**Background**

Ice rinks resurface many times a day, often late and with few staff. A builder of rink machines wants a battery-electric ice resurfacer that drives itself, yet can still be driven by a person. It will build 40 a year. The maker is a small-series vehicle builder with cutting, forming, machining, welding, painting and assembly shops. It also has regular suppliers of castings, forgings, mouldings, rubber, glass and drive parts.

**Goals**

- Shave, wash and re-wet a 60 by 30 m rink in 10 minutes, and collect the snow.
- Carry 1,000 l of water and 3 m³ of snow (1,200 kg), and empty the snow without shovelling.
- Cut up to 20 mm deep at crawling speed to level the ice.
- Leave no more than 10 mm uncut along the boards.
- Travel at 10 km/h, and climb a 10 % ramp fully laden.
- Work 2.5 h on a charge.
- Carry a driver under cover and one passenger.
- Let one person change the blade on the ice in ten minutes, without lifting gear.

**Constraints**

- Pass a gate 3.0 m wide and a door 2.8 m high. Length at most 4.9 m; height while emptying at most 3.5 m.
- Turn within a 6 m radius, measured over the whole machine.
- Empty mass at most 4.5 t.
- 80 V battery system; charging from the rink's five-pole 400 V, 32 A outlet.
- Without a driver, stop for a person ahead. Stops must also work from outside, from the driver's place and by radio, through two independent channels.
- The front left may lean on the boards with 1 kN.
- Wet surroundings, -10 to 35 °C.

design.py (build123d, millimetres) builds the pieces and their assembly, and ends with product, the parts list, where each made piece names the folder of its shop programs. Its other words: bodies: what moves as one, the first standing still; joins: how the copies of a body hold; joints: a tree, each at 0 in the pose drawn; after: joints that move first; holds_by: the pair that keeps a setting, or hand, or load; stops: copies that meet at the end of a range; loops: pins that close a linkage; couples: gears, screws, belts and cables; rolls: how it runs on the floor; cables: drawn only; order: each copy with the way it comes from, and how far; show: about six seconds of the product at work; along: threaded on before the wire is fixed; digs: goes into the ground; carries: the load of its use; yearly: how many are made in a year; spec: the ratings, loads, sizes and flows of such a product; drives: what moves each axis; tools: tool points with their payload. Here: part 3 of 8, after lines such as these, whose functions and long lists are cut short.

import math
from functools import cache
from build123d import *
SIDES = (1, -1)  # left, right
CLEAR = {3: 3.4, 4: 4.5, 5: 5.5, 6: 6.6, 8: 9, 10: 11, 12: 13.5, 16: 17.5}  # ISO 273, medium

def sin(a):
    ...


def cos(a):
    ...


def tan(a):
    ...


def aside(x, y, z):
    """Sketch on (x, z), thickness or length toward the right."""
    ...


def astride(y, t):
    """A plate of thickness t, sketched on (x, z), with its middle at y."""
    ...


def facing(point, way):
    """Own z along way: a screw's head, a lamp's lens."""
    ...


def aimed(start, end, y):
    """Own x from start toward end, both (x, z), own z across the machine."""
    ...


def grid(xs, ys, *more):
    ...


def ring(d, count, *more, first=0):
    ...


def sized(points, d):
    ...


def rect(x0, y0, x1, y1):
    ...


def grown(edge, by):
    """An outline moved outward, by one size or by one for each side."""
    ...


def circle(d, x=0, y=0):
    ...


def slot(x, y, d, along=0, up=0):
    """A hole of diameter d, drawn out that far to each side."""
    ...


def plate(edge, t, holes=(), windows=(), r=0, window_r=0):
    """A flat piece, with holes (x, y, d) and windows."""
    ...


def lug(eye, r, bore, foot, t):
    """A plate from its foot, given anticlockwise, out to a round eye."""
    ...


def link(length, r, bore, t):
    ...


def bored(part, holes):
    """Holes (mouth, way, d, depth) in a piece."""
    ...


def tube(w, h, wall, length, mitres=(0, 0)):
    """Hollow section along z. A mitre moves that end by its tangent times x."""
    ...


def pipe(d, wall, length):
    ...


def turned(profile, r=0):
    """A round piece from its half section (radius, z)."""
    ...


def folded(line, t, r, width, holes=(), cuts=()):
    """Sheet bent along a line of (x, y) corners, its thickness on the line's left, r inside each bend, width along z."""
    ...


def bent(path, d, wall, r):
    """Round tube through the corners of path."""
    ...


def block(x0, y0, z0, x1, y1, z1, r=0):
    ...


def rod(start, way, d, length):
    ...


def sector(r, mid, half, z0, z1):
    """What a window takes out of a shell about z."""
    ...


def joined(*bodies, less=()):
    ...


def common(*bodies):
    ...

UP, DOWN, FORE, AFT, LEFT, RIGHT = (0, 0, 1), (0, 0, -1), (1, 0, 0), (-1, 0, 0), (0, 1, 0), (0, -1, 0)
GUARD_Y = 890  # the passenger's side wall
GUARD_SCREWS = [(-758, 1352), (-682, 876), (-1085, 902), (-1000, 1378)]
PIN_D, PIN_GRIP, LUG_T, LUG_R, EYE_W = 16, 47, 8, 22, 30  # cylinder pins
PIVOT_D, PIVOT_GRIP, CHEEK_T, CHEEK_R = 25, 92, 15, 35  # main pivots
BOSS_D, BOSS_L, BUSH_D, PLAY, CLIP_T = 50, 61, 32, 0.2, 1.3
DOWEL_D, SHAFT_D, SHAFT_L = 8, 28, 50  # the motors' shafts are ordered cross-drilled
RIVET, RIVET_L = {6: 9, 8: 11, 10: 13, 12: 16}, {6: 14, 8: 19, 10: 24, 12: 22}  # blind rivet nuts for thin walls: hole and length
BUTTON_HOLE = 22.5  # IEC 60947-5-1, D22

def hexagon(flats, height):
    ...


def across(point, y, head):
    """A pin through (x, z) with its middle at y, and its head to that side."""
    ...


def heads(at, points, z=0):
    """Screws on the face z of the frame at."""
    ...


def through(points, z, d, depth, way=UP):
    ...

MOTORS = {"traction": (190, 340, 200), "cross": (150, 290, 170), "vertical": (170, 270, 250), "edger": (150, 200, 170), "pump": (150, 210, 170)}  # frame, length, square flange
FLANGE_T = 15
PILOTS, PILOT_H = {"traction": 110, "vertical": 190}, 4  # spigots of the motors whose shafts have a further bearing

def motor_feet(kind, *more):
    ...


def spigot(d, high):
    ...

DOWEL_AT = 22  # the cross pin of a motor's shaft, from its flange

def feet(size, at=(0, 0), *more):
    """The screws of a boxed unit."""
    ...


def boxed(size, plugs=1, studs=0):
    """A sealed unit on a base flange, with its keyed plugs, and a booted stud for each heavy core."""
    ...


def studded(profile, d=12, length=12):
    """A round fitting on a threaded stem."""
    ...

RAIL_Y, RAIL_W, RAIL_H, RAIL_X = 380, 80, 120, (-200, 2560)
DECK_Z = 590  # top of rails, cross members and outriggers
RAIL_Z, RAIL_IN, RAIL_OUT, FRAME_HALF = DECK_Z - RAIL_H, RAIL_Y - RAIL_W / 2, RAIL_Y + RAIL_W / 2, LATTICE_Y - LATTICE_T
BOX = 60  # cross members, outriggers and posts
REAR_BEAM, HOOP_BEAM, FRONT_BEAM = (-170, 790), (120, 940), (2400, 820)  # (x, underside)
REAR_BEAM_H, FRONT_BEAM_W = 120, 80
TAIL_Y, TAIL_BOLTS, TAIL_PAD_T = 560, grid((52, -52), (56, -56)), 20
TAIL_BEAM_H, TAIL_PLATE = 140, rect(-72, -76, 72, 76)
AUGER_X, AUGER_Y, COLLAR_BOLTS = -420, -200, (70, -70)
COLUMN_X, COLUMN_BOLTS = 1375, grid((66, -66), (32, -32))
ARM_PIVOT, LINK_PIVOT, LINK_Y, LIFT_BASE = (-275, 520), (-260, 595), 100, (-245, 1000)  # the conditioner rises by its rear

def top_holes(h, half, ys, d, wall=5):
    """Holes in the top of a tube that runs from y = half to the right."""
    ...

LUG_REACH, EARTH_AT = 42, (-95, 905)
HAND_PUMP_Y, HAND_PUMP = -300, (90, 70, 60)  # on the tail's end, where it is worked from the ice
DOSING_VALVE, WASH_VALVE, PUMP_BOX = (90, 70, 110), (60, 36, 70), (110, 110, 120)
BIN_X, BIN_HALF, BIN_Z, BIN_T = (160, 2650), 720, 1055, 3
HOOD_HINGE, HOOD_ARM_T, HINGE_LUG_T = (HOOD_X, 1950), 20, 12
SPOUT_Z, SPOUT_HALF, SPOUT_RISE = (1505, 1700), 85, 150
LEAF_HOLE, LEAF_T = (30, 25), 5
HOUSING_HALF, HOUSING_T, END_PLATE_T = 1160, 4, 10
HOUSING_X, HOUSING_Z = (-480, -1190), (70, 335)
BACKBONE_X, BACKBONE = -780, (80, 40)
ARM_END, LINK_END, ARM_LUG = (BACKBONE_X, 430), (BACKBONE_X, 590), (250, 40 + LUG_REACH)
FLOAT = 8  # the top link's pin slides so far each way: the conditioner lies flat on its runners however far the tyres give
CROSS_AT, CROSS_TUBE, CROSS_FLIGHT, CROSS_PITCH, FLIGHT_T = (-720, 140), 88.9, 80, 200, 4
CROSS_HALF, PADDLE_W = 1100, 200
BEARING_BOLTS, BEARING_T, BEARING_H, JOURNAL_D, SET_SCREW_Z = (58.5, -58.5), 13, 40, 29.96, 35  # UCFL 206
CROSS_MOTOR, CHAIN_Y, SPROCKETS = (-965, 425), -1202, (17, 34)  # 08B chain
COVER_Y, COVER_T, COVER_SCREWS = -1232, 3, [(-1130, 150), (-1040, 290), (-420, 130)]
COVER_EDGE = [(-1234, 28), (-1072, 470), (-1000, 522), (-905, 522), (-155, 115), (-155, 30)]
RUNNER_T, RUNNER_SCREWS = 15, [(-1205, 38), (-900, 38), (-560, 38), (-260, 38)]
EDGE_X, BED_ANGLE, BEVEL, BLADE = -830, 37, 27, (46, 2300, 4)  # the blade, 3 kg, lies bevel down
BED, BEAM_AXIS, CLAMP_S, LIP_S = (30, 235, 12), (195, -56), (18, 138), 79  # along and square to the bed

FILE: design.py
CLAMP_T, CLAMP_BEVEL, CLAMP_LAND, CLAMP_PULLS = 8, 30, 2, grid((100,), range(-1050, 1051, 350))
BLADE_WAY = (EDGE_X - 48, EDGE_X + 8, 36)  # the blade slides out to the left through this notch: x from, x to, height
TROUGH, TROUGH_T = [(-894, 85), (-894, 150), (-835, 235), (-745, 280), (-680, 280), (-610, 230), (-580, 160), (-580, 70)], 2
THROAT_HALF, TROUGH_RIB_T = 115, 4
LEVEL_T, LEVEL_TRAVEL, LEVEL_BOLT_ZS, LEVEL_TOP, JACK_AT = 8, 4, (170, 240), 318, (49, 46)  # the slides that level the blade
SLOPE = Location(Plane((EDGE_X, 0, 0), x_dir=(-cos(BED_ANGLE), 0, sin(BED_ANGLE)), z_dir=(sin(BED_ANGLE), 0, cos(BED_ANGLE))))
LEVER_Y, BEAM_TUBE, BEAM_HALF = 650, 80, HOUSING_HALF - LEVEL_T - 1.5
TROUGH_RIB_YS = (LEVER_Y, *[AUGER_Y + s * (THROAT_HALF + TROUGH_RIB_T / 2) for s in SIDES])
PIPES = {"wash": (-1105, 230, -620), "suction": (-1158, 27, -500), "water": (-1250, 230, 0)}  # (x, z, y of the hose)
JETS = {"wash": (1.5, 150), "suction": (6.5, 110), "water": (4.5, 75)}  # (diameter, pitch)
PIPE, NIPPLE_TOP, WASH_PUMP_AT, TENSIONER, STRIP_T = 40, 380, (-960, -560), (50, 30, 44), 4
BLADE_VALVE, BLADE_VALVE_AT = (50, 40, 30), (-680, 940)
STEP_RIB_YS, STEP_RIB_XS, STEP_RIB_TOP = (1120, 1080, 1040), range(-530, -1011, -60), 400
SQUEEGEE_SCREWS, TOWEL_AT = [(y, 85) for y in range(-1100, 1101, 440)], (-1305, 125)
SQUEEGEE_LINE, TOWEL_END = [(HOUSING_X[1] - 30, 0), (HOUSING_X[1], 48), (HOUSING_X[1], 125)], -1480


def on_slope(s, n):
    p = (SLOPE * Pos(s, 0, n)).position
    return (p.X, p.Z)


BEAM_PIVOT = on_slope(*BEAM_AXIS)
JACKS = [(BEAM_PIVOT[0] - JACK_AT[0], s * (HOUSING_HALF - JACK_AT[1])) for s in SIDES]
DEPTH_ENDS = ((-600, 430), (round(BEAM_PIVOT[0]), 430))
ARM_LENGTH = math.dist(ARM_PIVOT, ARM_END)
ARM_AT = [aimed(ARM_PIVOT, ARM_END, s * RAIL_Y) for s in SIDES]
LIFT_ENDS = (LIFT_BASE, tuple((ARM_AT[0] * Pos(ARM_LUG[0], -ARM_LUG[1])).position)[::2])


def make_housing():
    """Front wall, deck and rear wall, notched for the vertical auger and the blade's lever, and slotted for the suction pipe and for hosing down."""
    (front, rear), (low, top), half = HOUSING_X, HOUSING_Z, HOUSING_HALF
    cuts = [block(-592, 0, half - AUGER_Y - THROAT_HALF, front + 10, top + 10, half - AUGER_Y + THROAT_HALF), block(-1075, top - 10, half - LEVER_Y - 30, -925, top + 10, half - LEVER_Y + 30)]
    holes = [((PIPES["wash"][0], top, half - PIPES["wash"][2]), RIGHT, 30, HOUSING_T)] + [((rear, z, half - y), FORE, RIVET[8], HOUSING_T) for y, z in SQUEEGEE_SCREWS]
    holes += [((x, top, half - y), RIGHT, RIVET[6], HOUSING_T) for x, y in feet(PUMP_BOX, WASH_PUMP_AT) + feet(BLADE_VALVE, BLADE_VALVE_AT)]
    holes += [((x, top, half - y), RIGHT, CLEAR[10], HOUSING_T) for x, y in JACKS]
    cuts += [block(rear - 1, top - 45, half - y - 45, rear + 60, top + 1, half - y + 45) for y in (PIPES["suction"][2], 200, 900)]
    return folded([(front, low), (front, top), (rear, top), (rear, low)], HOUSING_T, 6, 2 * half, holes, cuts)


def make_auger_trough():
    """It shuts the snow off from the wash water and lies 12 off the flights. At the paddles its front is open: the snow leaves its top straight for the vertical auger's inlet."""
    mid = HOUSING_HALF - AUGER_Y
    return folded(TROUGH, TROUGH_T, 4, 2 * HOUSING_HALF, cuts=[block(TROUGH[4][0] - 15, 0, mid - THROAT_HALF, HOUSING_X[0], HOUSING_Z[1], mid + THROAT_HALF)])


def make_trough_rib():
    """It hangs the trough from deck and front wall; two of them are the sides of the throat."""
    front, top, skin = HOUSING_X[0] - HOUSING_T, HOUSING_Z[1] - HOUSING_T, grown(TROUGH, TROUGH_T)[3:-1]
    return plate([*skin, (skin[-1][0], 80), (front, 80), (front, top - 10), (front - 10, top), (skin[0][0], top)], TROUGH_RIB_T)


def blade_way(z):
    x0, x1, high = BLADE_WAY
    return [(x0, z), (x0, high), (x1, high), (x1, z)]


def make_end_plate(side):
    """The right one carries the motor, and is slotted for the auger's shaft; the left one is notched for the blade."""
    x, z = CROSS_AT
    top = [(-160, 20), (-160, 112), (-281, 165), (-374, 347), (-554, 385), (-850, 385)]
    ear = [(-872, 512), (-1052, 512), (-1058, 345)] if side < 0 else [(-900, 345)]
    notch = [(x - 17, 20), (x - 17, z), [(x, z + 17)], (x + 17, z), (x + 17, 20)] if side < 0 else blade_way(20)
    sump = PIPES["suction"][0]
    tab = [(sump - 82, 20), (sump - 72, 4), (sump + 26, 4), (sump + 36, 20)]  # it shuts the ends of the suction bar and of the pool before the squeegee
    holes = [(x + b, z, CLEAR[12]) for b in BEARING_BOLTS] + sized(RUNNER_SCREWS, 8)
    slots = [slot(*BEAM_PIVOT, PIN_D + 0.1, up=LEVEL_TRAVEL), *[slot(BEAM_PIVOT[0], high, CLEAR[10], up=LEVEL_TRAVEL) for high in LEVEL_BOLT_ZS]]
    holes += [(*tuple(at.position)[::2], 6) for at in heads(tensioner_at(), feet(TENSIONER))] if side < 0 else []
    holes += [(*CROSS_MOTOR, 56), *[(CROSS_MOTOR[0] + a, CROSS_MOTOR[1] + b, 10) for a, b in motor_feet("cross")]] if side < 0 else []
    body = plate([*top, *ear, (-1280, 335), (-1337, 75), (-1310, 20), *tab, *notch], END_PLATE_T, holes, [[(-335, 200), (-395, 315), (-450, 315), (-450, 200)], rect(-935, 150, -907, 178)] if side > 0 else [], window_r=8)
    return joined(body, less=[plate(edge, END_PLATE_T) for edge in slots])


def make_backbone():
    return tube(*BACKBONE, 5, 2 * HOUSING_HALF)


def make_step_rib():
    """Toothed, for the driver's foot; it bridges the backbone."""
    z, (w, h) = HOUSING_Z[1], BACKBONE
    teeth = [p for x in STEP_RIB_XS for p in ((x + 12, STEP_RIB_TOP), (x - 12, STEP_RIB_TOP), (x - 30, STEP_RIB_TOP - 8))]
    bridge = [(BACKBONE_X + s * (w / 2 + 1), z + up * (h + 1)) for s, up in ((-1, 0), (-1, 1), (1, 1), (1, 0))]
    return plate([(HOUSING_X[0] - 12, z), *teeth, (teeth[-1][0], z), *bridge], HOUSING_T)


def make_hitch_cheek(eye):
    z = HOUSING_Z[1] + BACKBONE[1]
    return lug(eye, CHEEK_R, PIVOT_D, [(BACKBONE_X - 39, z), (BACKBONE_X + 39, z)], CHEEK_T)


def make_link_hitch():
    return joined(make_hitch_cheek(LINK_END), less=[plate(slot(*LINK_END, PIVOT_D, FLOAT - PLAY / 2), CHEEK_T)])


def make_actuator_lug():
    """Its foot bridges the deck from the backbone to the front wall."""
    rear, z, high = BACKBONE_X + BACKBONE[0] / 2, HOUSING_Z[1], BACKBONE[1] - 5
    return lug(DEPTH_ENDS[0], LUG_R, PIN_D, [(DEPTH_ENDS[0][0] - 45, z + high + 15), (rear, z + high), (rear, z), (HOUSING_X[0] - 10, z), (HOUSING_X[0] - 10, z + 20)], LUG_T)


def make_lift_arm():
    return bored(tube(80, BOX, 5, ARM_LENGTH + 80), [((0, -BOX / 2, z), LEFT, BOSS_D, BOX) for z in (40, 40 + ARM_LENGTH)])


def make_top_link():
    return link(math.dist(LINK_PIVOT, LINK_END), 45, BOSS_D, 20)


def jet_ys(kind):
    pitch = JETS[kind][1]
    count = 2 * (HOUSING_HALF - 40) // pitch
    return [pitch * (k - count / 2) for k in range(count + 1)]


def make_spray_bar(kind):
    """A row of holes below, and the hose's hole on top."""
    holes = [((0, -PIPE / 2, HOUSING_HALF + y), LEFT, JETS[kind][0], 2) for y in jet_ys(kind)]
    return bored(tube(PIPE, PIPE, 2, 2 * HOUSING_HALF), holes + top_holes(PIPE, HOUSING_HALF, [PIPES[kind][2]], 21, 2))


def make_nipple(kind):
    """For a one-inch hose."""
    return pipe(25, 2, NIPPLE_TOP - PIPES[kind][1] - PIPE / 2)


def make_spray_hood():
    x, _, y = PIPES["water"]
    return folded([(HOUSING_X[1], 320), (-1278, 320), (-1312, 175)], 2, 3, 2 * HOUSING_HALF, [((x + 8, 320, HOUSING_HALF - y), RIGHT, 44, 2)])


def make_squeegee():
    """It is 8 longer than its height over the ice, which bends its lip back as drawn; its slots take up wear."""
    slots = [Location(Plane((HOUSING_X[1] + 1, 0, HOUSING_HALF), x_dir=UP, z_dir=AFT)) * plate(slot(y, z + 4, CLEAR[8], up=6), 8) for y, z in SQUEEGEE_SCREWS]
    return folded(SQUEEGEE_LINE, 6, 50, 2 * HOUSING_HALF, cuts=slots)


def make_towel_bar():
    return plate(rect(-HOUSING_HALF, TOWEL_AT[1] - 20, HOUSING_HALF, TOWEL_AT[1] + 20), 10, [(y, TOWEL_AT[1], 8) for y, _ in SQUEEGEE_SCREWS])


def make_clamp_strip():
    """One holds the squeegee, one the towel."""
    return plate(rect(10 - HOUSING_HALF, -15, HOUSING_HALF - 10, 15), STRIP_T, [(y, 0, CLEAR[8]) for y, _ in SQUEEGEE_SCREWS], r=4)


def make_towel():
    """The cloth trails on the ice and spreads the water."""
    (x, z), half = TOWEL_AT, HOUSING_HALF - 10
    return folded([(TOWEL_END, 0), (x, 0), (x, z + 20)], 6, 20, 2 * half, [((x, z, half - y), AFT, CLEAR[8], 6) for y, _ in SQUEEGEE_SCREWS])


def make_runner(side):
    """The left one is tall: it also rubs along the boards."""
    high = 125 if side > 0 else 56
    return plate([(-1228, 0), *(blade_way(0) if side > 0 else []), (-200, 0), (-162, 22), (-162 - (high - 56) / 2, high), (-1228, high)], RUNNER_T, sized(RUNNER_SCREWS, CLEAR[8]) + ([(*BEAM_PIVOT, 30)] if side > 0 else []), r=6)


def make_chain_cover():
    return plate(COVER_EDGE, COVER_T, sized(COVER_SCREWS, CLEAR[8]), r=14)


def make_chain_cover_rim():
    edge = grown(COVER_EDGE, -1)
    start = tuple(Vector(edge[0]) + (Vector(edge[1]) - Vector(edge[0])) * 0.1)[:2]
    return folded([(edge[4][0] - 8, edge[4][1] + 4), *edge[3:0:-1], start], COVER_T, 12, -COVER_Y - HOUSING_HALF - END_PLATE_T - 1)


def make_cover_post():
    return bored(pipe(20, 0, -COVER_Y - HOUSING_HALF - END_PLATE_T), through([(0, 0)], -COVER_Y - HOUSING_HALF - END_PLATE_T, 8, 20, DOWN))


def make_blade():
    """A plain strip: once the clamp is lifted, it slides out endwise."""
    w, length, t = BLADE
    bevel = astride(0, length + 2) * plate([(0, t), (0, 0), (t / tan(BEVEL), 0)], length + 2)
    return joined(plate(rect(0, -length / 2, w, length / 2), t), less=[bevel])


def beam_strip(s0, s1, half, t, d):
    return plate(rect(s0, -half, s1, half), t, sized(CLAMP_PULLS, d) if d else [])


def make_blade_bed():
    return beam_strip(BED[0], BED[1], BEAM_HALF, BED[2], CLEAR[10])


def make_blade_heel():
    """The clamp rocks on it."""
    return beam_strip(CLAMP_S[1] - 12, CLAMP_S[1], BLADE[1] / 2, BLADE[2], 0)


def make_blade_stop():
    """Thinner than the blade, whose back it takes."""
    return beam_strip(BLADE[0], BLADE[0] + 25, BLADE[1] / 2, BLADE[2] - 1, 0)


def make_blade_clamp():
    """Smooth on top and bevelled in front, so that the shavings slide over it."""
    s, length = CLAMP_S[0], BLADE[1]
    bevel = astride(0, length + 2) * plate([(s, CLAMP_LAND), (s + (CLAMP_T - CLAMP_LAND) / tan(CLAMP_BEVEL), CLAMP_T), (s, CLAMP_T)], length + 2)
    return joined(beam_strip(*CLAMP_S, length / 2, CLAMP_T, 10), less=[bevel])


def make_snow_lip():
    """It stands on the clamp and laps the trough at every depth of cut."""
    return plate(rect(-BLADE[1] / 2, 0, BLADE[1] / 2, 66), 3)


def make_clamp_cylinder():
    """Under the bed. Its disc springs pull the clamp down by the M10 rod; oil lifts it half a millimetre."""
    return joined(studded([(20, 0), (20, 19), (0, 19)], 10, BED[2] + BLADE[2] + CLAMP_T), Pos(0, 0, 19) * hexagon(24, 8))


def make_blade_valve():
    return joined(boxed(BLADE_VALVE, 0), rod((0, 0, BLADE_VALVE[2]), UP, 12, 10), block(-8, -8, BLADE_VALVE[2] + 10, 8, 60, BLADE_VALVE[2] + 16))


def make_levelling_slide():
    """Inside an end plate, it carries that end of the blade beam. A screw through the deck sets its height, and two bolts lock it."""
    half, reach = JACK_AT[0] + 13, JACK_AT[1] + 16
    holes = [((0, z, half), FORE, d, LEVEL_T) for z, d in [(BEAM_PIVOT[1], PIN_D), *[(z, 10) for z in LEVEL_BOLT_ZS]]]
    holes += [((JACK_AT[1], LEVEL_TOP, half + s * JACK_AT[0]), RIGHT, 10, LEVEL_T) for s in SIDES]
    return folded([(reach, LEVEL_TOP), (0, LEVEL_TOP), (0, 48)], LEVEL_T, 15, 2 * half, holes)


def levelling_slide_at(side):
    return Location(Plane((BEAM_PIVOT[0] + side * (JACK_AT[0] + 13), side * HOUSING_HALF, 0), x_dir=(0, -side, 0), z_dir=(-side, 0, 0)))


def make_beam_tube():
    return tube(BEAM_TUBE, BEAM_TUBE, 6, 2 * (BEAM_HALF - 20))


def make_beam_end():
    return plate(rect(-43, -43, 43, BEAM_TUBE / 2), 20, [(0, 0, 12)])


def make_shoulder_screw():
    return joined(studded([(PIN_D / 2 - 0.05, 0), (PIN_D / 2 - 0.05, 20), (12, 20), (12, 31), (0, 31)], 12, 18), less=[Pos(0, 0, 25) * hexagon(8, 10)])


def make_depth_lever():
    return lug(DEPTH_ENDS[1], LUG_R, PIN_D, [on_slope(232, -BLADE[2]), on_slope(140, -BLADE[2])], LUG_T)


def flight_radius(core, w):
    return round(core / 2 + w / 2 + 0.2, 2)


def flight(core, w, pitch, turns, left=False):
    """Flat bar wound on edge round a tube along z."""
    path = Edge.make_helix(pitch, pitch * turns, flight_radius(core, w), lefthand=left)
    with BuildPart() as part:
        with BuildSketch(Plane(path @ 0, x_dir=(1, 0, 0), z_dir=LEFT)):
            Rectangle(w, FLIGHT_T / (path % 0).cross(Vector(UP)).length)
        sweep(path=path, is_frenet=True)
    return part.part


CROSS_TURNS = {1: 5.75, -1: 3.75}


def make_cross_flight(side):
    """Opposite hands carry the shavings to the paddles."""
    return flight(CROSS_TUBE, CROSS_FLIGHT, CROSS_PITCH, CROSS_TURNS[side], side < 0)


def make_cross_auger_tube():
    return pipe(CROSS_TUBE, 4, 2 * CROSS_HALF)


def make_paddle():
    return plate(rect(0, -PADDLE_W / 2, CROSS_FLIGHT, PADDLE_W / 2), FLIGHT_T)


def make_auger_stub(side):
    """A plug in the tube and a journal; the right one runs on to the sprocket."""
    end = HOUSING_HALF - CROSS_HALF - 2 if side > 0 else -CHAIN_Y - CROSS_HALF + 6
    r, shoulder = JOURNAL_D / 2, HOUSING_HALF - CROSS_HALF - BEARING_H
    part = turned([(0, -10), (CROSS_TUBE / 2 - 4.1, -10), (CROSS_TUBE / 2 - 4.1, 10), (20, 10), (20, shoulder), (r, shoulder), (r, end - 1), (r - 1, end), (0, end)])
    return part if side > 0 else bored(part, [((0, -r, HOUSING_HALF - CROSS_HALF + DOWEL_AT), LEFT, DOWEL_D, 2 * r)])


def make_flange_bearing():
    """UCFL 206, 148 x 80 x 40, its back on z = 0."""
    body = joined(plate([(-74, -13), (-20, -40), (20, -40), (74, -13), (74, 13), (20, 40), (-20, 40), (-74, 13)], BEARING_T, grid(BEARING_BOLTS, (0,), 13), r=10), pipe(76, 0, 31))
    return joined(body, less=[rod((0, 0, 0), UP, 44.2, 32), rod((0, 0, 6), UP, 50.1, 16)])


def make_bearing_ring():
    """It slides on the shaft, and a set screw locks it."""
    return bored(turned([(15, 2), (22, 2), (22, 6.1), (25, 6.1), (25, 21.9), (22, 21.9), (22, BEARING_H), (15, BEARING_H)]), [((0, -23, SET_SCREW_Z), LEFT, 6, 10)])


def locked(bearings):
    return [at * facing((0, -JOURNAL_D / 2 - 6, SET_SCREW_Z), RIGHT) for at in bearings]


def pitch_radius(teeth):
    return 6.35 / sin(180 / teeth)


def make_sprocket(teeth, bore):
    """Its teeth on z = 0, and its hub above, cross-drilled."""
    r, hub = pitch_radius(teeth), -CHAIN_Y - HOUSING_HALF - DOWEL_AT
    with BuildPart() as part:
        with BuildSketch(Plane.XY.offset(-3.6)):
            Circle(r)
            with PolarLocations(r, teeth):
                Circle(4.3, mode=Mode.SUBTRACT)
        extrude(amount=7.2)
        add(pipe(50, 0, hub + 10))
    return bored(part.part, [((0, 0, -4), UP, bore, 40), ((0, -25, hub), LEFT, DOWEL_D, 50)])


def tensioner_at():
    """Beside the chain's slack strand."""
    (r0, r1), far = (pitch_radius(n) for n in SPROCKETS), math.dist(CROSS_MOTOR, CROSS_AT)
    return aimed(CROSS_MOTOR, CROSS_AT, -HOUSING_HALF - END_PLATE_T) * Rot(0, 0, math.degrees(math.asin((r1 - r0) / far))) * Pos(far / 2, r0 + 9.1 + TENSIONER[1] / 2)


def make_chain():
    def loop(more):
        (r0, r1), far = (pitch_radius(n) + more for n in SPROCKETS), math.dist(CROSS_MOTOR, CROSS_AT)
        c = (r0 - r1) / far
        s = math.sqrt(1 - c * c)
        return [(r0 * c, r0 * s), [(-r0, 0)], (r0 * c, -r0 * s), (far + r1 * c, -r1 * s), [(far + r1, 0)], (far + r1 * c, r1 * s)]

    return plate(loop(9), 14, windows=[loop(0.05)])


# ================================================================ Vertical auger
CASING_D, CASING_T, CASING_Z = 200, 2, (150, 1720)
CASING_WINDOWS = [(180, 70, 20, 190), (0, 58, SPOUT_Z[0] + 2 - CASING_Z[0], SPOUT_Z[1] - CASING_Z[0])]  # inlet and outlet: middle angle, half angle, z0, z1
CASING_WINDOWS += [(mid, 4, CASING_Z[1] - CASING_Z[0] - 20, CASING_Z[1] - CASING_Z[0]) for mid in (110, 290)]  # a punch reaches the motor's cross pin
CORE_D, CORE_Z, RISER_FLIGHT, RISER_PITCH, RISER_TURNS = 60, (180, 1660), 60, 150, 8.5
WEIGHT, WEIGHT_ZS = (20, 63), (CORE_Z[0] + 2, CORE_Z[0] + RISER_PITCH * RISER_TURNS - 45)
COLLAR_T, COLLAR_ZS, PLUNGER_X, PLUNGER_BOLTS, PLUNGER_Z = 10, (DECK_Z, REAR_BEAM[1] + REAR_BEAM_H), -560, (34, -34), 350
RISER_AT, FOOT_T, PLUNGE = Pos(AUGER_X, AUGER_Y), 12, 150
FOOT_BEARING_AT = RISER_AT * Pos(0, 0, CASING_Z[0] - FOOT_T) * Rot(180, 0, 0)


def make_auger_casing():
    """Rolled, with the inlet at the rear and the outlet in front; its seam lies on the left."""
    return joined(pipe(CASING_D, CASING_T, CASING_Z[1] - CASING_Z[0]), less=[sector(CASING_D, *window) for window in CASING_WINDOWS])


def make_casing_foot():
    return plate(circle(CASING_D + 10), FOOT_T, [(0, 0, 34), *grid(BEARING_BOLTS, (0,), 12), *ring(150, 4, 12.5, first=45)])


def make_casing_flange():
    half = MOTORS["vertical"][2] / 2
    return plate(rect(-half, -half, half, half), COLLAR_T, [(0, 0, PILOTS["vertical"] + 0.2), *motor_feet("vertical", 10)], r=14)


def make_casing_collar(lower):
    """It ties the casing to the frame; the lower one carries the plunger's cylinder."""
    x, rear = REAR_BEAM[0] - AUGER_X, PLUNGER_X - AUGER_X if lower else -88
    holes = [(0, 0, CASING_D + 0.3), *grid((x,), COLLAR_BOLTS, CLEAR[10])] + ([(rear, 0, 22), *grid((rear,), PLUNGER_BOLTS, 8)] if lower else [])
    return plate([(x + 22, -95), (x + 22, 95), (40, 124), (-60, 124), (rear - 26, 55), (rear - 26, -55), (-60, -124), (40, -124)], COLLAR_T, holes, r=12)


SPOUT_X = (60, 160, BIN_X[0] - 18 - AUGER_X)


def make_spout_strip():
    notch = Pos(0, -5, SPOUT_HALF) * Rot(-90, 0, 0) * pipe(CASING_D + 0.4, 0, 10)
    return folded([(SPOUT_X[0], 0), (SPOUT_X[1], 0), (SPOUT_X[2], SPOUT_RISE)], 2, 3, 2 * SPOUT_HALF, cuts=[notch])


OUTLET_L = 300
OUTLET_AT = RISER_AT * aimed((SPOUT_X[2], SPOUT_Z[1] + SPOUT_RISE), (SPOUT_X[1], SPOUT_Z[1]), 0) * facing((OUTLET_L + 2, -14.5, 0), AFT)


def make_wash_outlet():
    """On the spout's roof: it shoots the dirty water into the snow."""
    return pipe(25, 2, OUTLET_L)


def make_spout_side():
    x, (z0, z1) = 53, (SPOUT_Z[0] - 6, SPOUT_Z[1] + 8)
    return plate([(x, z0), (SPOUT_X[1], z0), (SPOUT_X[2], z0 + SPOUT_RISE), (SPOUT_X[2], z1 + SPOUT_RISE), (SPOUT_X[1], z1), (x, z1)], 2)


def make_riser_core():
    return pipe(CORE_D, 3, CORE_Z[1] - CORE_Z[0])


def make_riser_flight():
    return flight(CORE_D, RISER_FLIGHT, RISER_PITCH, RISER_TURNS)


def make_thrower():
    return plate(rect(0, 0, RISER_FLIGHT, 150), FLIGHT_T)

def make_balance_weight():
    """One at each end of the flight; each offsets 8 kg mm."""
    return plate(rect(0, 0, *WEIGHT), WEIGHT[0])


def make_riser_foot():
    r, end = JOURNAL_D / 2, CORE_Z[0] - CASING_Z[0] + FOOT_T + BEARING_H + 3
    return turned([(0, -12), (CORE_D / 2 - 3.1, -12), (CORE_D / 2 - 3.1, 6), (r, 6), (r, end - 1), (r - 1, end), (0, end)])


def make_riser_coupling():
    top = CASING_Z[1] + COLLAR_T - CORE_Z[1]
    body = turned([(0, -12), (CORE_D / 2 - 3.1, -12), (CORE_D / 2 - 3.1, 6), (25, 6), (25, top - 5), (SHAFT_D / 2, top - 5), (SHAFT_D / 2, top - SHAFT_L - 2), (0, top - SHAFT_L - 2)])
    return bored(body, [((0, -25, top - DOWEL_AT), LEFT, DOWEL_D, 50)])


def make_plunger_barrel():
    return joined(plate(rect(-20, -48, 20, 48), 10, grid((0,), PLUNGER_BOLTS, CLEAR[8]), r=8), pipe(40, 0, 230), less=[rod((0, 0, 12), UP, 32, 208), rod((0, 0, 0), UP, 20.1, 20)])


def make_plunger_rod():
    foot = PLUNGER_Z + 20 - COLLAR_ZS[0] - COLLAR_T
    return turned([(0, foot - 18), (6, foot - 18), (6, foot), (10, foot), (10, 195), (15.95, 195), (15.95, 219), (0, 219)])


def make_plunger_shoe():
    """Round, so that it clears both augers however its rod turns."""
    return plate(circle(52), 20, [(0, 0, 12)])


# ================================================================ Side brush and edger
BRUSH_TILT, BRUSH_PIVOT = 8, (1060, 540, 516)  # the pivot leans, so that the brush comes down as it swings out
BRUSH_AT = Pos(BRUSH_PIVOT) * Rot(-BRUSH_TILT, 0, 0)
BRUSH_REACH, BRUSH_TURN, BRUSH_DROP, BRUSH_FOOT = 517, 165, -256, -428
BRUSH_ENDS, BRUSH_BOLTS, BRUSH_PILOT = ((-340, 70), (0, 110)), (53.2, -53.2), (82.55, 6.35)  # SAE J744 A flange
BRUSH_HEAD = BRUSH_AT * Rot(0, 0, BRUSH_TURN) * Pos(BRUSH_REACH, 0, BRUSH_DROP)
EDGER_AT, EDGER_D, EDGER_Z, EDGER_T = (1350, 865), 430, 195, 10
GUARD_T, GUARD_H = 3, 110
GUARD_WINDOWS = [(90, 16, GUARD_H - 72, GUARD_H), (90, 32, 0, 12)]  # toward the boards, for the rollers and for the cutters' tips: middle angle, half angle, z0, z1
BOARD_ROLLERS, EDGER_SKIRT, SHIELD_OUT = grid((-36, 0, 36), (EDGER_D / 2 - 14,)), (4, 35), 160
COLUMN_Y, COLUMN_FEET, DISC_Z, CUTTERS, CUTTER_H = 540, grid((68, -68), (0,)), 95, ring(346, 6), 15
DISC_D, DISC_SEAT, DISC_OUT = 376, 58, 20  # the disc runs off the guard's middle, and cuts to within 4 of the boards
DISC_AT = (EDGER_AT[0], EDGER_AT[1] + DISC_OUT)
EDGER_SLOPE, EDGER_TRAVEL = 30, 170  # it goes out to the boards as it comes down
EDGER_WAY = (0, cos(EDGER_SLOPE), -sin(EDGER_SLOPE))
GUIDE_AT = facing((0, RAIL_OUT + 20 - COLUMN_Y, 525), EDGER_WAY)


def rail_face(z):
    """Where the rail's side lies for a plate whose underside is at z in the brush's frame."""
    return (RAIL_OUT - BRUSH_PIVOT[1] - z * sin(BRUSH_TILT)) / cos(BRUSH_TILT)


def make_brush_cheek(z):
    return lug((0, 0), CHEEK_R, PIVOT_D, [(-55, rail_face(z)), (55, rail_face(z))], CHEEK_T)


def make_brush_ram_lug():
    x = BRUSH_ENDS[0][0]
    return lug(BRUSH_ENDS[0], LUG_R, PIN_D, [(x - 45, rail_face(-8)), (x + 45, rail_face(-8))], 15)


def make_brush_lever():
    tip = lambda r, off: (r * cos(BRUSH_TURN) - off * sin(BRUSH_TURN), r * sin(BRUSH_TURN) + off * cos(BRUSH_TURN))
    return plate([(40, -40), (24, 135), (-24, 135), (-50, 45), tip(130, -20), tip(130, 20), (-30, -40)], 15, [(0, 0, BOSS_D), (*BRUSH_ENDS[1], PIN_D)], r=12)


def make_brush_arm():
    end = BRUSH_REACH - 62
    return plate([(55, -8), (150, -8), (end, BRUSH_DROP + 55), (end, BRUSH_DROP + 10), (end - 90, BRUSH_DROP + 10), (55, -60)], 12)


def make_brush_plate():
    return plate([(-160, -20), (-40, -70), (40, -70), (62, 0), (40, 70), (-40, 70), (-160, 20)], 10, [(0, 0, BRUSH_PILOT[0] + 0.25), *grid((0,), BRUSH_BOLTS, 10)], r=14)


def make_brush_motor():
    return joined(plate(rect(-40, -68, 40, 68), FLANGE_T, grid((0,), BRUSH_BOLTS, CLEAR[10]), r=25), pipe(76, 0, 140), spigot(*BRUSH_PILOT), less=[rod((0, 0, -10), UP, 25.1, 100), rod((0, 0, 60), UP, 50.1, 30)])


def make_brush_shaft():
    return bored(turned([(0, -70), (12.5, -70), (12.5, 60.1), (25, 60.1), (25, 89.9), (0, 89.9)]), [((0, -15, -38), LEFT, DOWEL_D, 30)])


def make_brush():
    """Two rings of tufts on a hub; it comes off with one cross pin."""
    foot = BRUSH_FOOT - BRUSH_DROP - 10
    with BuildPart() as part:
        add(turned([(12.5, -25), (25, -25), (25, -50), (80, -54), (80, -82), (0, -82), (0, -72), (12.5, -72)]))
        for count, root, tip, first in ((28, 70, 188, 0), (14, 45, 120, 6)):
            for k in range(count):
                add(Rot(0, 0, first + 360 * k / count) * astride(0, 11) * plate([(root - 8, -76), (root + 7, -66), (tip + 12, foot + 6), (tip - 26, foot)], 11))
    return bored(part.part, [((0, -25, -38), LEFT, DOWEL_D, 50)])


def make_edger_column():
    """A linear unit with its flange on the rail; its guide slopes down and out."""
    y, end = RAIL_OUT - COLUMN_Y, 205 + EDGER_TRAVEL + 1
    flange = aside(0, y + 10, RAIL_Z + RAIL_H / 2) * plate(rect(-82, -50, 82, 50), 10, sized(COLUMN_BOLTS, CLEAR[10]), r=8)
    guide = [GUIDE_AT * block(-40, -30, -45, 40, 30, end), *[GUIDE_AT * block(-46, -36, z, 46, 36, z + 8) for z in (56, end)]]
    return joined(flange, joined(*guide, less=[block(-50, y - 60, 400, 50, y + 5, 640)]))


def make_edger_slide():
    z = EDGER_Z + EDGER_T
    foot = Pos(0, 0, z) * plate(rect(-85, -40, 85, 40), FLANGE_T, sized(COLUMN_FEET, CLEAR[10]), r=8)
    return joined(foot, block(-35, -25, z + 5, 35, 25, 440), GUIDE_AT * block(-50, -40, 65, 50, 40, 205), less=[GUIDE_AT * block(-40.1, -30.1, 0, 40.1, 30.1, 300)])


def make_edger_deck():
    x, y = COLUMN_X - EDGER_AT[0], COLUMN_Y - EDGER_AT[1]
    body = lug((0, 0), EDGER_D / 2, 10, [(x - 88, y - 42), (x + 88, y - 42)], EDGER_T)
    bolts = [(x + a, y + b) for a, b in COLUMN_FEET] + [(a, DISC_OUT + b) for a, b in motor_feet("edger")]
    return bored(body, through([(0, DISC_OUT)], 0, 70, EDGER_T) + through(bolts, 0, 10, EDGER_T) + through(BOARD_ROLLERS, 0, 8, EDGER_T))


def make_edger_guard():
    """Rolled, with its seam on the right. It ends 5 above the cutters' tips; at work the boards shut its low window."""
    return joined(pipe(EDGER_D, GUARD_T, GUARD_H), less=[sector(EDGER_D, *window) for window in GUARD_WINDOWS])


def make_edger_skirt():
    """It closes the gap between guard and ice."""
    t, high = EDGER_SKIRT
    return joined(pipe(EDGER_D + 2 * t + 0.2, t, high), less=[sector(EDGER_D, *GUARD_WINDOWS[1][:2], 0, high)])


def make_edger_shield():
    """Between the motor and the boards; a hoist hooks into its eye."""
    return plate([(-105, 0), (105, 0), (105, 25), (38, 190), (-38, 190), (-105, 25)], 6, [(0, 155, 26)], [[(-42, 40), (42, 40), (18, 110), (-18, 110)]], window_r=8)


def make_board_roller():
    return studded([(7, 0), (7, 3), (16, 3), (16, 58), (0, 58)], 8, 10)


def make_edger_hub():
    """Its seat centres the disc, and its collar holds it square while it is welded."""
    top, seat = EDGER_Z + EDGER_T - DISC_Z, DISC_SEAT / 2 - 0.05
    body = turned([(0, -6), (37, -6), (37, 0), (seat, 0), (seat, 16), (25, 20), (25, top - 12), (SHAFT_D / 2, top - 12), (SHAFT_D / 2, top - SHAFT_L - 2), (0, top - SHAFT_L - 2)])
    return bored(body, [((0, -25, top - DOWEL_AT), LEFT, DOWEL_D, 50)])


def make_edger_disc():
    return plate(circle(DISC_D), 12, [(0, 0, DISC_SEAT), *sized(CUTTERS, 8)])


def make_cutter():
    """A round carbide cutter on a screw."""
    return studded([(14, 0), (20, CUTTER_H), (10, CUTTER_H - 2), (0, CUTTER_H - 2)], 8, 11)


# ================================================================ Tail, of light alloy
TAIL_Z, TAIL_BEAM, TAIL_END, SHEET = 900, (60, 100), -1320, 3
TAIL_FLANGE_T, GUARD_BACK_T, TAIL_LEFT = 20, 6, 1000
BAY_X, PARTITION_Y, BACK_X, BENCH_X, BENCH_Z, BENCH_T = -300, -340, -1300, -620, 1400, 5
INSIDE_Y, CAB_CLEAR_Y = GUARD_BACK_T - GUARD_Y, -72
PASSENGER_AT, DRIVER_AT, SEAT_BOLTS = (-880, -615), (-950, TAIL_Y), grid((150, -150), (190, -190))
TAIL_LAMP_YS, STOP_BUTTONS = (-760, 470), [(-760, 1300), (-200, 1300)]
RIM_LINE, RIM_X = [(-858, 1445), (-858, 1815), (-790, 1885), (PARTITION_Y - 2, 1885)], BACK_X + 55
COVER_LINE = [(BACK_X, 1790), (-860, 1800), (-620, 2048), (-48, 2048)]
MAST_AT, MAST_Z, MAST_FOOT_T = (BACK_X - SHEET - 16, -1045), (1605, 2310), 6
MAST_SCREWS, MAST_HOLE, CABLE_HOLE = grid((RIM_LINE[0][0],), (MAST_Z[0] - 35, MAST_Z[0] + 35)), (-740, MAST_Z[0]), 24
BAY_WINDOW, BAY_SCREWS = rect(-800, 1130, -390, 1860), grid((-813, -377), (1150, 1500, 1840))  # to the electrics
COVER_FOOT_Z, AUGER_COVER_SCREWS = 1712, grid((-960, -780, -600), (1729,))
HAND_PUMP_AT = facing((TAIL_END, HAND_PUMP_Y, TAIL_Z - TAIL_BEAM[1] / 2), AFT)


def members(line, closed=False):
    """Start, end and both mitres of each tube along a line."""
    ways = [math.degrees(math.atan2(b[1] - a[1], b[0] - a[0])) for a, b in zip(line, line[1:] + line[:1])]
    turn = lambda k: ((ways[k % len(line)] - ways[k - 1] + 180) % 360 - 180) / 2 if closed or 0 < k < len(line) - 1 else 0
    return [(line[k], line[(k + 1) % len(line)], (turn(k), -turn(k + 1))) for k in range(len(line) - (not closed))]


def make_member(member, w, h, wall):
    return tube(w, h, wall, math.dist(*member[:2]), member[2])


def member_at(at, member):
    """In the sketch plane at."""
    (x0, y0), (x1, y1), _ = member
    return at * Location(Plane((x0, y0, 0), x_dir=(y0 - y1, x1 - x0, 0), z_dir=(x1 - x0, y1 - y0, 0)))


def make_tail_flange():
    return plate(TAIL_PLATE, TAIL_FLANGE_T, sized(TAIL_BOLTS, CLEAR[12]), r=8)


TAIL_FRONT = REAR_BEAM[0] - BOX / 2 - TAIL_PAD_T - TAIL_FLANGE_T


def make_tail_beam():
    """Cab and driver stress its weld to under 20 MPa."""
    return tube(TAIL_BEAM[0], TAIL_BEAM_H, 8, TAIL_FRONT - TAIL_END - TAIL_BEAM[0])


def make_tail_end_beam():
    holes = [(y, s, d) for y in TAIL_LAMP_YS for s, d in ((-1, RIVET[12]), (1, CABLE_HOLE))] + [(HAND_PUMP_Y + y, -1, RIVET[6]) for y, _ in feet(HAND_PUMP)]
    return bored(tube(*TAIL_BEAM, 5, TAIL_LEFT - INSIDE_Y), [((s * TAIL_BEAM[0] / 2, 0, TAIL_LEFT - y), (-s, 0, 0), d, 5) for y, s, d in holes])


def make_driver_skirt():
    return folded([(890, 700), (TAIL_LEFT, 800), (TAIL_LEFT, TAIL_Z - 12), (TAIL_Y + TAIL_BEAM[0] / 2, TAIL_Z - 12)], SHEET, 4, 920)


def make_passenger_step():
    return folded([(PARTITION_Y, 1080), (-780, 1080), (-780, 862), (-880, 862), (-880, 815)], 5, 6, BAY_X - BENCH_X - 14)


def make_passenger_bench():
    holes = [((PASSENGER_AT[0] + x, BENCH_Z, PARTITION_Y - PASSENGER_AT[1] - y), RIGHT, RIVET[8], BENCH_T) for x, y in SEAT_BOLTS]
    return folded([(BENCH_X, TAIL_Z), (BENCH_X, BENCH_Z), (BACK_X, BENCH_Z)], BENCH_T, 8, PARTITION_Y - INSIDE_Y, holes)


def make_partition():
    return plate(rect(BACK_X, TAIL_Z, BAY_X, 1745), SHEET, sized(AUGER_COVER_SCREWS, CLEAR[6]))


def make_back_wall():
    return plate([(INSIDE_Y, TAIL_Z), (CAB_CLEAR_Y, TAIL_Z), (CAB_CLEAR_Y, 1790), (PARTITION_Y, 1790), (PARTITION_Y, 1900), (-795, 1900), (INSIDE_Y + 8, 1815)], SHEET, sized(STOP_BUTTONS, BUTTON_HOLE) + sized(MAST_SCREWS, RIVET[8]) + [(*MAST_HOLE, CABLE_HOLE)])


def make_bay_wall():
    return plate([(-852, 1080), (PARTITION_Y, 1080), (PARTITION_Y, 2012), (-805, 2012), (-852, 1880)], SHEET, sized(BAY_SCREWS, RIVET[6]), [BAY_WINDOW], window_r=20)


def make_bay_door():
    return plate(grown(BAY_WINDOW, 26), SHEET, sized(BAY_SCREWS, CLEAR[6]), r=20)


def make_rim_post():
    return bored(make_member(members(RIM_LINE)[0], 50, 110, 5), [((0, -55, z - RIM_LINE[0][1]), LEFT, RIVET[8], 5) for _, z in MAST_SCREWS])


def make_mast_foot():
    return plate(rect(-880, MAST_Z[0] - 52, -785, MAST_Z[0] + 52), MAST_FOOT_T, sized(MAST_SCREWS, CLEAR[8]), r=8)


def make_bay_lid():
    return plate(rect(BAY_X - SHEET, -806, COVER_LINE[-1][0], PARTITION_Y), SHEET)


def make_auger_cover_side():
    return plate([(BACK_X, COVER_FOOT_Z), (BAY_X, COVER_FOOT_Z), (BAY_X, 1990), (COVER_LINE[-1][0], 1990), *COVER_LINE[::-1]], SHEET, sized(AUGER_COVER_SCREWS, RIVET[6]))


def make_auger_cover():
    return folded(COVER_LINE[::-1], SHEET, 40, CAB_CLEAR_Y - PARTITION_Y - 2 * SHEET)


def make_guard_back():
    edge = [(BENCH_X + 4, 810), (BENCH_X + 2, 1100), (-680, 1412), (-1260, 1448), (-1262, 1400), (-1230, 1150), (-1172, 888), (-1072, 806)]
    return plate(edge, GUARD_BACK_T, sized(GUARD_SCREWS, 6))


def make_skirt():
    return plate([(-900, 830), (-891, 793), (-819, 669), (-556, 648), (-300, 795), (-316, 812), (-612, 812), (-630, 830)], SHEET)


def make_handrail():
    return bent(HANDRAIL, *HANDRAIL_TUBE)


HANDRAIL_TUBE, MAST_TUBE = (25, 4, 75), (20, 2.5, 60)  # diameter, wall, radius of the bends
HANDRAIL = [(-1120, 1408, 0), (-1055, 1655, 0), (-780, 1628, 0), (-700, 1408, 0)]
MAST = [(0, -780, MAST_Z[0]), (0, MAST_AT[1], MAST_Z[0]), (0, MAST_AT[1], MAST_Z[1])]


def make_beacon_mast():
    return bent(MAST, *MAST_TUBE)


def make_beacon():
    """A set screw holds its socket on the 20 mm mast."""
    return bored(turned([(10.1, -30), (16, -30), (16, 0), (32, 8), (32, 50), [(22, 70)], (0, 76), (0, 0), (10.1, 0)]), [((-17, 0, -16), FORE, 6, 9)])


def seat(back, headrest):
    """On its sprung base, facing +x."""
    lean = Pos(-190, 0, 110) * Rot(0, -9, 0)
    parts = [plate(rect(-175, -210, 175, 210), 6, sized(SEAT_BOLTS, CLEAR[8]), r=12), block(-130, -160, 5, 130, 160, 60), block(-230, -235, 50, 250, 235, 150, 42), lean * block(-70, -225, 0, 60, 225, back, 50)]
    parts += [lean * block(-10, s * 165, 50, 95, s * 238, back - 90, 32) for s in SIDES]
    return joined(*parts, *([lean * block(-25, -60, back - 20, 5, 60, back + 70), lean * block(-55, -130, back + 45, 55, 130, back + 245, 45)] if headrest else []))


def make_passenger_seat():
    return seat(375, False)


def make_driver_seat():
    return seat(560, True)


# ================================================================ Cab
CAB_TUBE, CAB_YS = 40, (-40, 980)
CAB_LINE = [(-1300, 925), (-356, 925), (-101, 2026), (-398, 2476), (-850, 2500), (-1300, 2472)]  # middle of the side hoops
CAB_EDGE, CAB_MEMBERS = grown(CAB_LINE, CAB_TUBE / 2), members(CAB_LINE, True)
CAB_IN, CAB_OUT = (CAB_YS[0] + CAB_TUBE / 2, CAB_YS[1] - CAB_TUBE / 2), (CAB_YS[0] - CAB_TUBE / 2, CAB_YS[1] + CAB_TUBE / 2)
CAB_HINGE, CAB_HINGE_YS, FLOOR_Z, GLASS_T = (-1360, 880), (100, 840), 1040, 5
CAB_REST_X, WINDOW_SILL, BACK_SILL = -640, 1790, 1500
TILT_ENDS = ((-900, TAIL_Z + LUG_REACH), (-900, BENCH_Z - BENCH_T - LUG_REACH))
BULKHEAD_AT, SCREEN_AT = aimed(CAB_EDGE[1], CAB_EDGE[2], 0), aimed(CAB_EDGE[2], CAB_EDGE[3], 0)
DASH_LINE, DASH_YS = [(700, 0), (700, 230), (1000, 130), (1000, 0)], (60, 920)  # in the bulkhead's frame
DISPLAY, JOYSTICK, DISPLAY_YS, STEERING_BOLTS = (130, 185, 30), (70, 70, 30), (170, 820), grid((55, -55), (55, -55))
DOOR_T, DOOR_Y = 8, CAB_OUT[1] + 2
DOOR_HINGE, DOOR_HINGE_ZS, LATCH = (TAIL_END - 8, DOOR_Y + DOOR_T + 8), (1250, 2200), (-324, 1420)
HINGE_SCREW_ZS = [z + s * LEAF_HOLE[1] for z in DOOR_HINGE_ZS for s in SIDES]
FIXED_LEAF_SCREWS, DOOR_LEAF_SCREWS = grid((DOOR_HINGE[1] - LEAF_HOLE[0],), HINGE_SCREW_ZS), grid((DOOR_HINGE[0] + LEAF_HOLE[0],), HINGE_SCREW_ZS)
LATCH_AT, LATCH_DEEP = across(LATCH, DOOR_Y + DOOR_T + GLASS_T, 1), DOOR_Y + DOOR_T + GLASS_T - CAB_IN[1] + 0.1
STEP_XS, STEP_Y, BEARER_YS = (-1275, -385), 820, (TAIL_Y - 150, TAIL_Y + 150)
PEDAL, PEDALS = (130, 70, 30), [(-455, TAIL_Y - 80), (-455, TAIL_Y + 70)]  # drive and brake
DASH_AT = BULKHEAD_AT * Location(Plane((850, 180, 0), x_dir=(300, -100, 0), z_dir=(100, 300, 0)))  # x up its face, y to the left
STOP_ON_DASH, KEY_ON_DASH, JOYSTICK_ON_DASH = (-95, 330), (-115, 690), (60, 330)


def cab_cross_tubes():
    def on(member, along):
        return aimed(*CAB_MEMBERS[member][:2], CAB_IN[1]) * Pos(along, 0)

    upright = [aside(x, CAB_IN[1], z) for x, z in ((-1300, 925), (CAB_REST_X, 925), (-1300, FLOOR_Z - 20), (-1300, BACK_SILL), (-1300, 2465))]
    return upright + [on(1, 93), on(1, 1100), on(2, 515)]


def make_cab_cross_tube():
    return tube(CAB_TUBE, CAB_TUBE, 3, CAB_IN[1] - CAB_IN[0])


def make_hinge_pillar():
    top = CAB_LINE[5][1]
    return bored(make_member(CAB_MEMBERS[5], CAB_TUBE, CAB_TUBE, 3), [((-CAB_TUBE / 2, CAB_YS[1] - y, top - z), FORE, RIVET[6], 3) for y, z in FIXED_LEAF_SCREWS])


def floor_bearer():
    """Under the seat, from the rear cross tube to the front one, which leans with its pillar."""
    (x0, z0), (x1, z1), _ = CAB_MEMBERS[1]
    z, lean = FLOOR_Z - CAB_TUBE / 2, math.degrees(math.atan2(x1 - x0, z1 - z0))
    return (CAB_LINE[0][0] + CAB_TUBE / 2, z), (x0 + (z - z0) * tan(lean) - CAB_TUBE / 2 / cos(lean), z), (0, lean)


def pedal_feet():
    return [p for at in PEDALS for p in feet(PEDAL, at)]


def make_cab_floor():
    (x0, x1), y = STEP_XS, STEP_Y
    edge = [(-1316, CAB_IN[0]), (-318, CAB_IN[0]), (-318, CAB_IN[1]), (x1, CAB_IN[1]), (x1, y), (x0, y), (x0, CAB_IN[1]), (-1316, CAB_IN[1])]
    return plate(edge, 4, sized(pedal_feet(), RIVET[6]), [rect(-1020, TAIL_Y - 45, -840, TAIL_Y + 45)], window_r=10)


def make_cab_step():
    """Riser and tread inside the door."""
    z = CAB_LINE[0][1] + CAB_TUBE / 2
    return folded([(STEP_Y, FLOOR_Z + 4), (STEP_Y, z), (CAB_YS[1] + 5, z)], 5, 6, STEP_XS[1] - STEP_XS[0] - 2)


def make_pedal():
    return joined(boxed(PEDAL, 0), astride(0, 64) * plate([(-55, 28), (20, 28), (62, 118), (52, 124)], 64))


def make_bench_rib():
    """Two of these span the bench, with the tilting cylinder's eye between them."""
    (x, z), top = TILT_ENDS[1], BENCH_Z - BENCH_T
    rear, front = DRIVER_AT[0] - 220 + BENCH_T, DRIVER_AT[0] + 220 - BENCH_T
    return plate([(rear, top - 10), (rear, top - 35), (x - 22, z - LUG_R), (x + 22, z - LUG_R), (front, top - 35), (front, top - 10), (front - 10, top), (rear + 10, top)], LUG_T, [(x, z, PIN_D)])


def make_driver_bench():
    x, y = DRIVER_AT
    holes = [((x + a, BENCH_Z, 230 - b), RIGHT, RIVET[8], BENCH_T) for a, b in SEAT_BOLTS]
    return folded([(x + 220, FLOOR_Z + 4), (x + 220, BENCH_Z), (x - 220, BENCH_Z), (x - 220, FLOOR_Z + 4)], BENCH_T, 8, 460, holes)


def make_bulkhead():
    return plate(rect(150, CAB_OUT[0] + 8, math.dist(*CAB_EDGE[1:3]) - 4, CAB_OUT[1] - 8), SHEET, [(640, TAIL_Y, 60)])


def dash_feet():
    return [p for y in DISPLAY_YS for p in feet(DISPLAY, (0, y))] + feet(JOYSTICK, JOYSTICK_ON_DASH)


def make_dash():
    face = Location(Plane((850, 180, DASH_YS[1]), x_dir=(300, -100, 0), z_dir=(100, 300, 0)))
    holes = [(0, TAIL_Y, 92), *[(x, TAIL_Y + y, RIVET[8]) for x, y in STEERING_BOLTS], *sized([STOP_ON_DASH, KEY_ON_DASH], BUTTON_HOLE), (*JOYSTICK_ON_DASH, 30), *grid((0,), DISPLAY_YS, 30), *sized(dash_feet(), RIVET[6])]
    way = tuple(-Plane(face).z_dir)
    return folded(DASH_LINE[::-1], 4, 5, DASH_YS[1] - DASH_YS[0], [(tuple((face * Pos(x, y)).position), way, d, 4) for x, y, d in holes])


def make_steering_unit():
    """Rotary valve under the dash, and the column."""
    return joined(plate(rect(-70, -70, 70, 70), 8, sized(STEERING_BOLTS, CLEAR[8]), r=12), rod((0, 0, -110), UP, 86, 110), pipe(56, 0, 150), less=[rod((0, 0, -60), UP, 22.1, 220), rod((0, 0, -60), UP, 40.1, 20)])


def make_steering_wheel():
    hub = turned([(0, -59.9), (20, -59.9), (20, -40.1), (11, -40.1), (11, 151), (42, 151), (42, 190), (0, 196)])
    spoke = astride(0, 26) * plate([(30, 166), (160, 199), (160, 211), (30, 182)], 26)
    return joined(hub, turned(circle(30, 160, 205)), *[Rot(0, 0, turn) * spoke for turn in (60, 180, 300)])


def make_joystick():
    return joined(boxed(JOYSTICK, 0), turned([(0, 29), (26, 29), (10, 65), (10, 80), (22, 95), (24, 150), (0, 162)]))


def make_cab_side():
    z = CAB_EDGE[0][1] + 8
    front = lambda z: CAB_LINE[1][0] + (z - CAB_LINE[1][1]) * (CAB_LINE[2][0] - CAB_LINE[1][0]) / (CAB_LINE[2][1] - CAB_LINE[1][1])
    return plate([(TAIL_END + 8, z), (front(z) + 10, z), (front(WINDOW_SILL) + 10, WINDOW_SILL), (TAIL_END + 8, WINDOW_SILL)], SHEET)


def make_side_pane():
    return plate([(CAB_LINE[0][0], WINDOW_SILL + 3), (-155, WINDOW_SILL + 3), *CAB_LINE[2:]], GLASS_T, r=25)


def make_cab_back():
    return plate(rect(CAB_OUT[0] + 8, 965, CAB_OUT[1] - 42, BACK_SILL - 2), SHEET)


def make_back_pane():
    return plate(rect(CAB_YS[0], BACK_SILL + 2, CAB_OUT[1] - 42, 2470), GLASS_T, r=25)


def make_windscreen():
    return plate(rect(12, CAB_YS[0], math.dist(*CAB_EDGE[2:4]) - 14, CAB_YS[1]), GLASS_T, r=25)


def make_cab_roof():
    return folded(CAB_EDGE[:2:-1], SHEET, 6, CAB_OUT[1] - CAB_OUT[0] - 12)


def make_tail_hinge_lug():
    return lug(CAB_HINGE, LUG_R, PIN_D, [(TAIL_END, TAIL_Z - 88), (TAIL_END, TAIL_Z - 8)], HINGE_LUG_T)


def make_cab_eye():
    return lug(CAB_HINGE, LUG_R, PIN_D, [(TAIL_END, TAIL_Z + 10), (TAIL_END, TAIL_Z + 42)], HOOD_ARM_T)


def make_door_frame():
    return plate(grown(CAB_EDGE, -6), DOOR_T, sized(DOOR_LEAF_SCREWS, 6), [grown(CAB_EDGE, -72)], 20, 30)


def make_door_pane():
    return plate(grown(CAB_EDGE, -56), GLASS_T, [(*LATCH, 21)], r=35)


def make_door_seal():
    """3 thick, in the door's gap of 2."""
    return plate(grown(CAB_EDGE, -12), 3, windows=[grown(CAB_EDGE, -27)], r=25, window_r=12)


def make_latch_body():
    return turned([(5.05, -18), (10, -18), (10, 0), (20, 0), (18, 10), (5.05, 10), (5.05, 7), (8.1, 7), (8.1, 2), (5.05, 2)])


def make_latch_handle():
    """Its spindle ends in a square for the cam."""
    spindle = turned([(0, -LATCH_DEEP), (5, -LATCH_DEEP), (5, 2.1), (8, 2.1), (8, 6.9), (5, 6.9), (5, 10.2), (11, 10.2), (11, 24), (0, 24)])
    square = Pos(0, 0, -LATCH_DEEP - 3.8) * common(block(-4, -4, 0, 4, 4, 5), pipe(10, 0, 5))
    return joined(spindle, square, block(-85, -11, 22, 14, 11, 34, 4), less=[rod((0, 0, -LATCH_DEEP - 4), UP, 6, 12)])


def make_latch_cam():
    """Its nose reaches 18 behind the door's pillar, and its tail is the inner handle."""
    return plate(rect(-75, -11, 79, 11), 4, windows=[rect(-4.05, -4.05, 4.05, 4.05)], r=6)
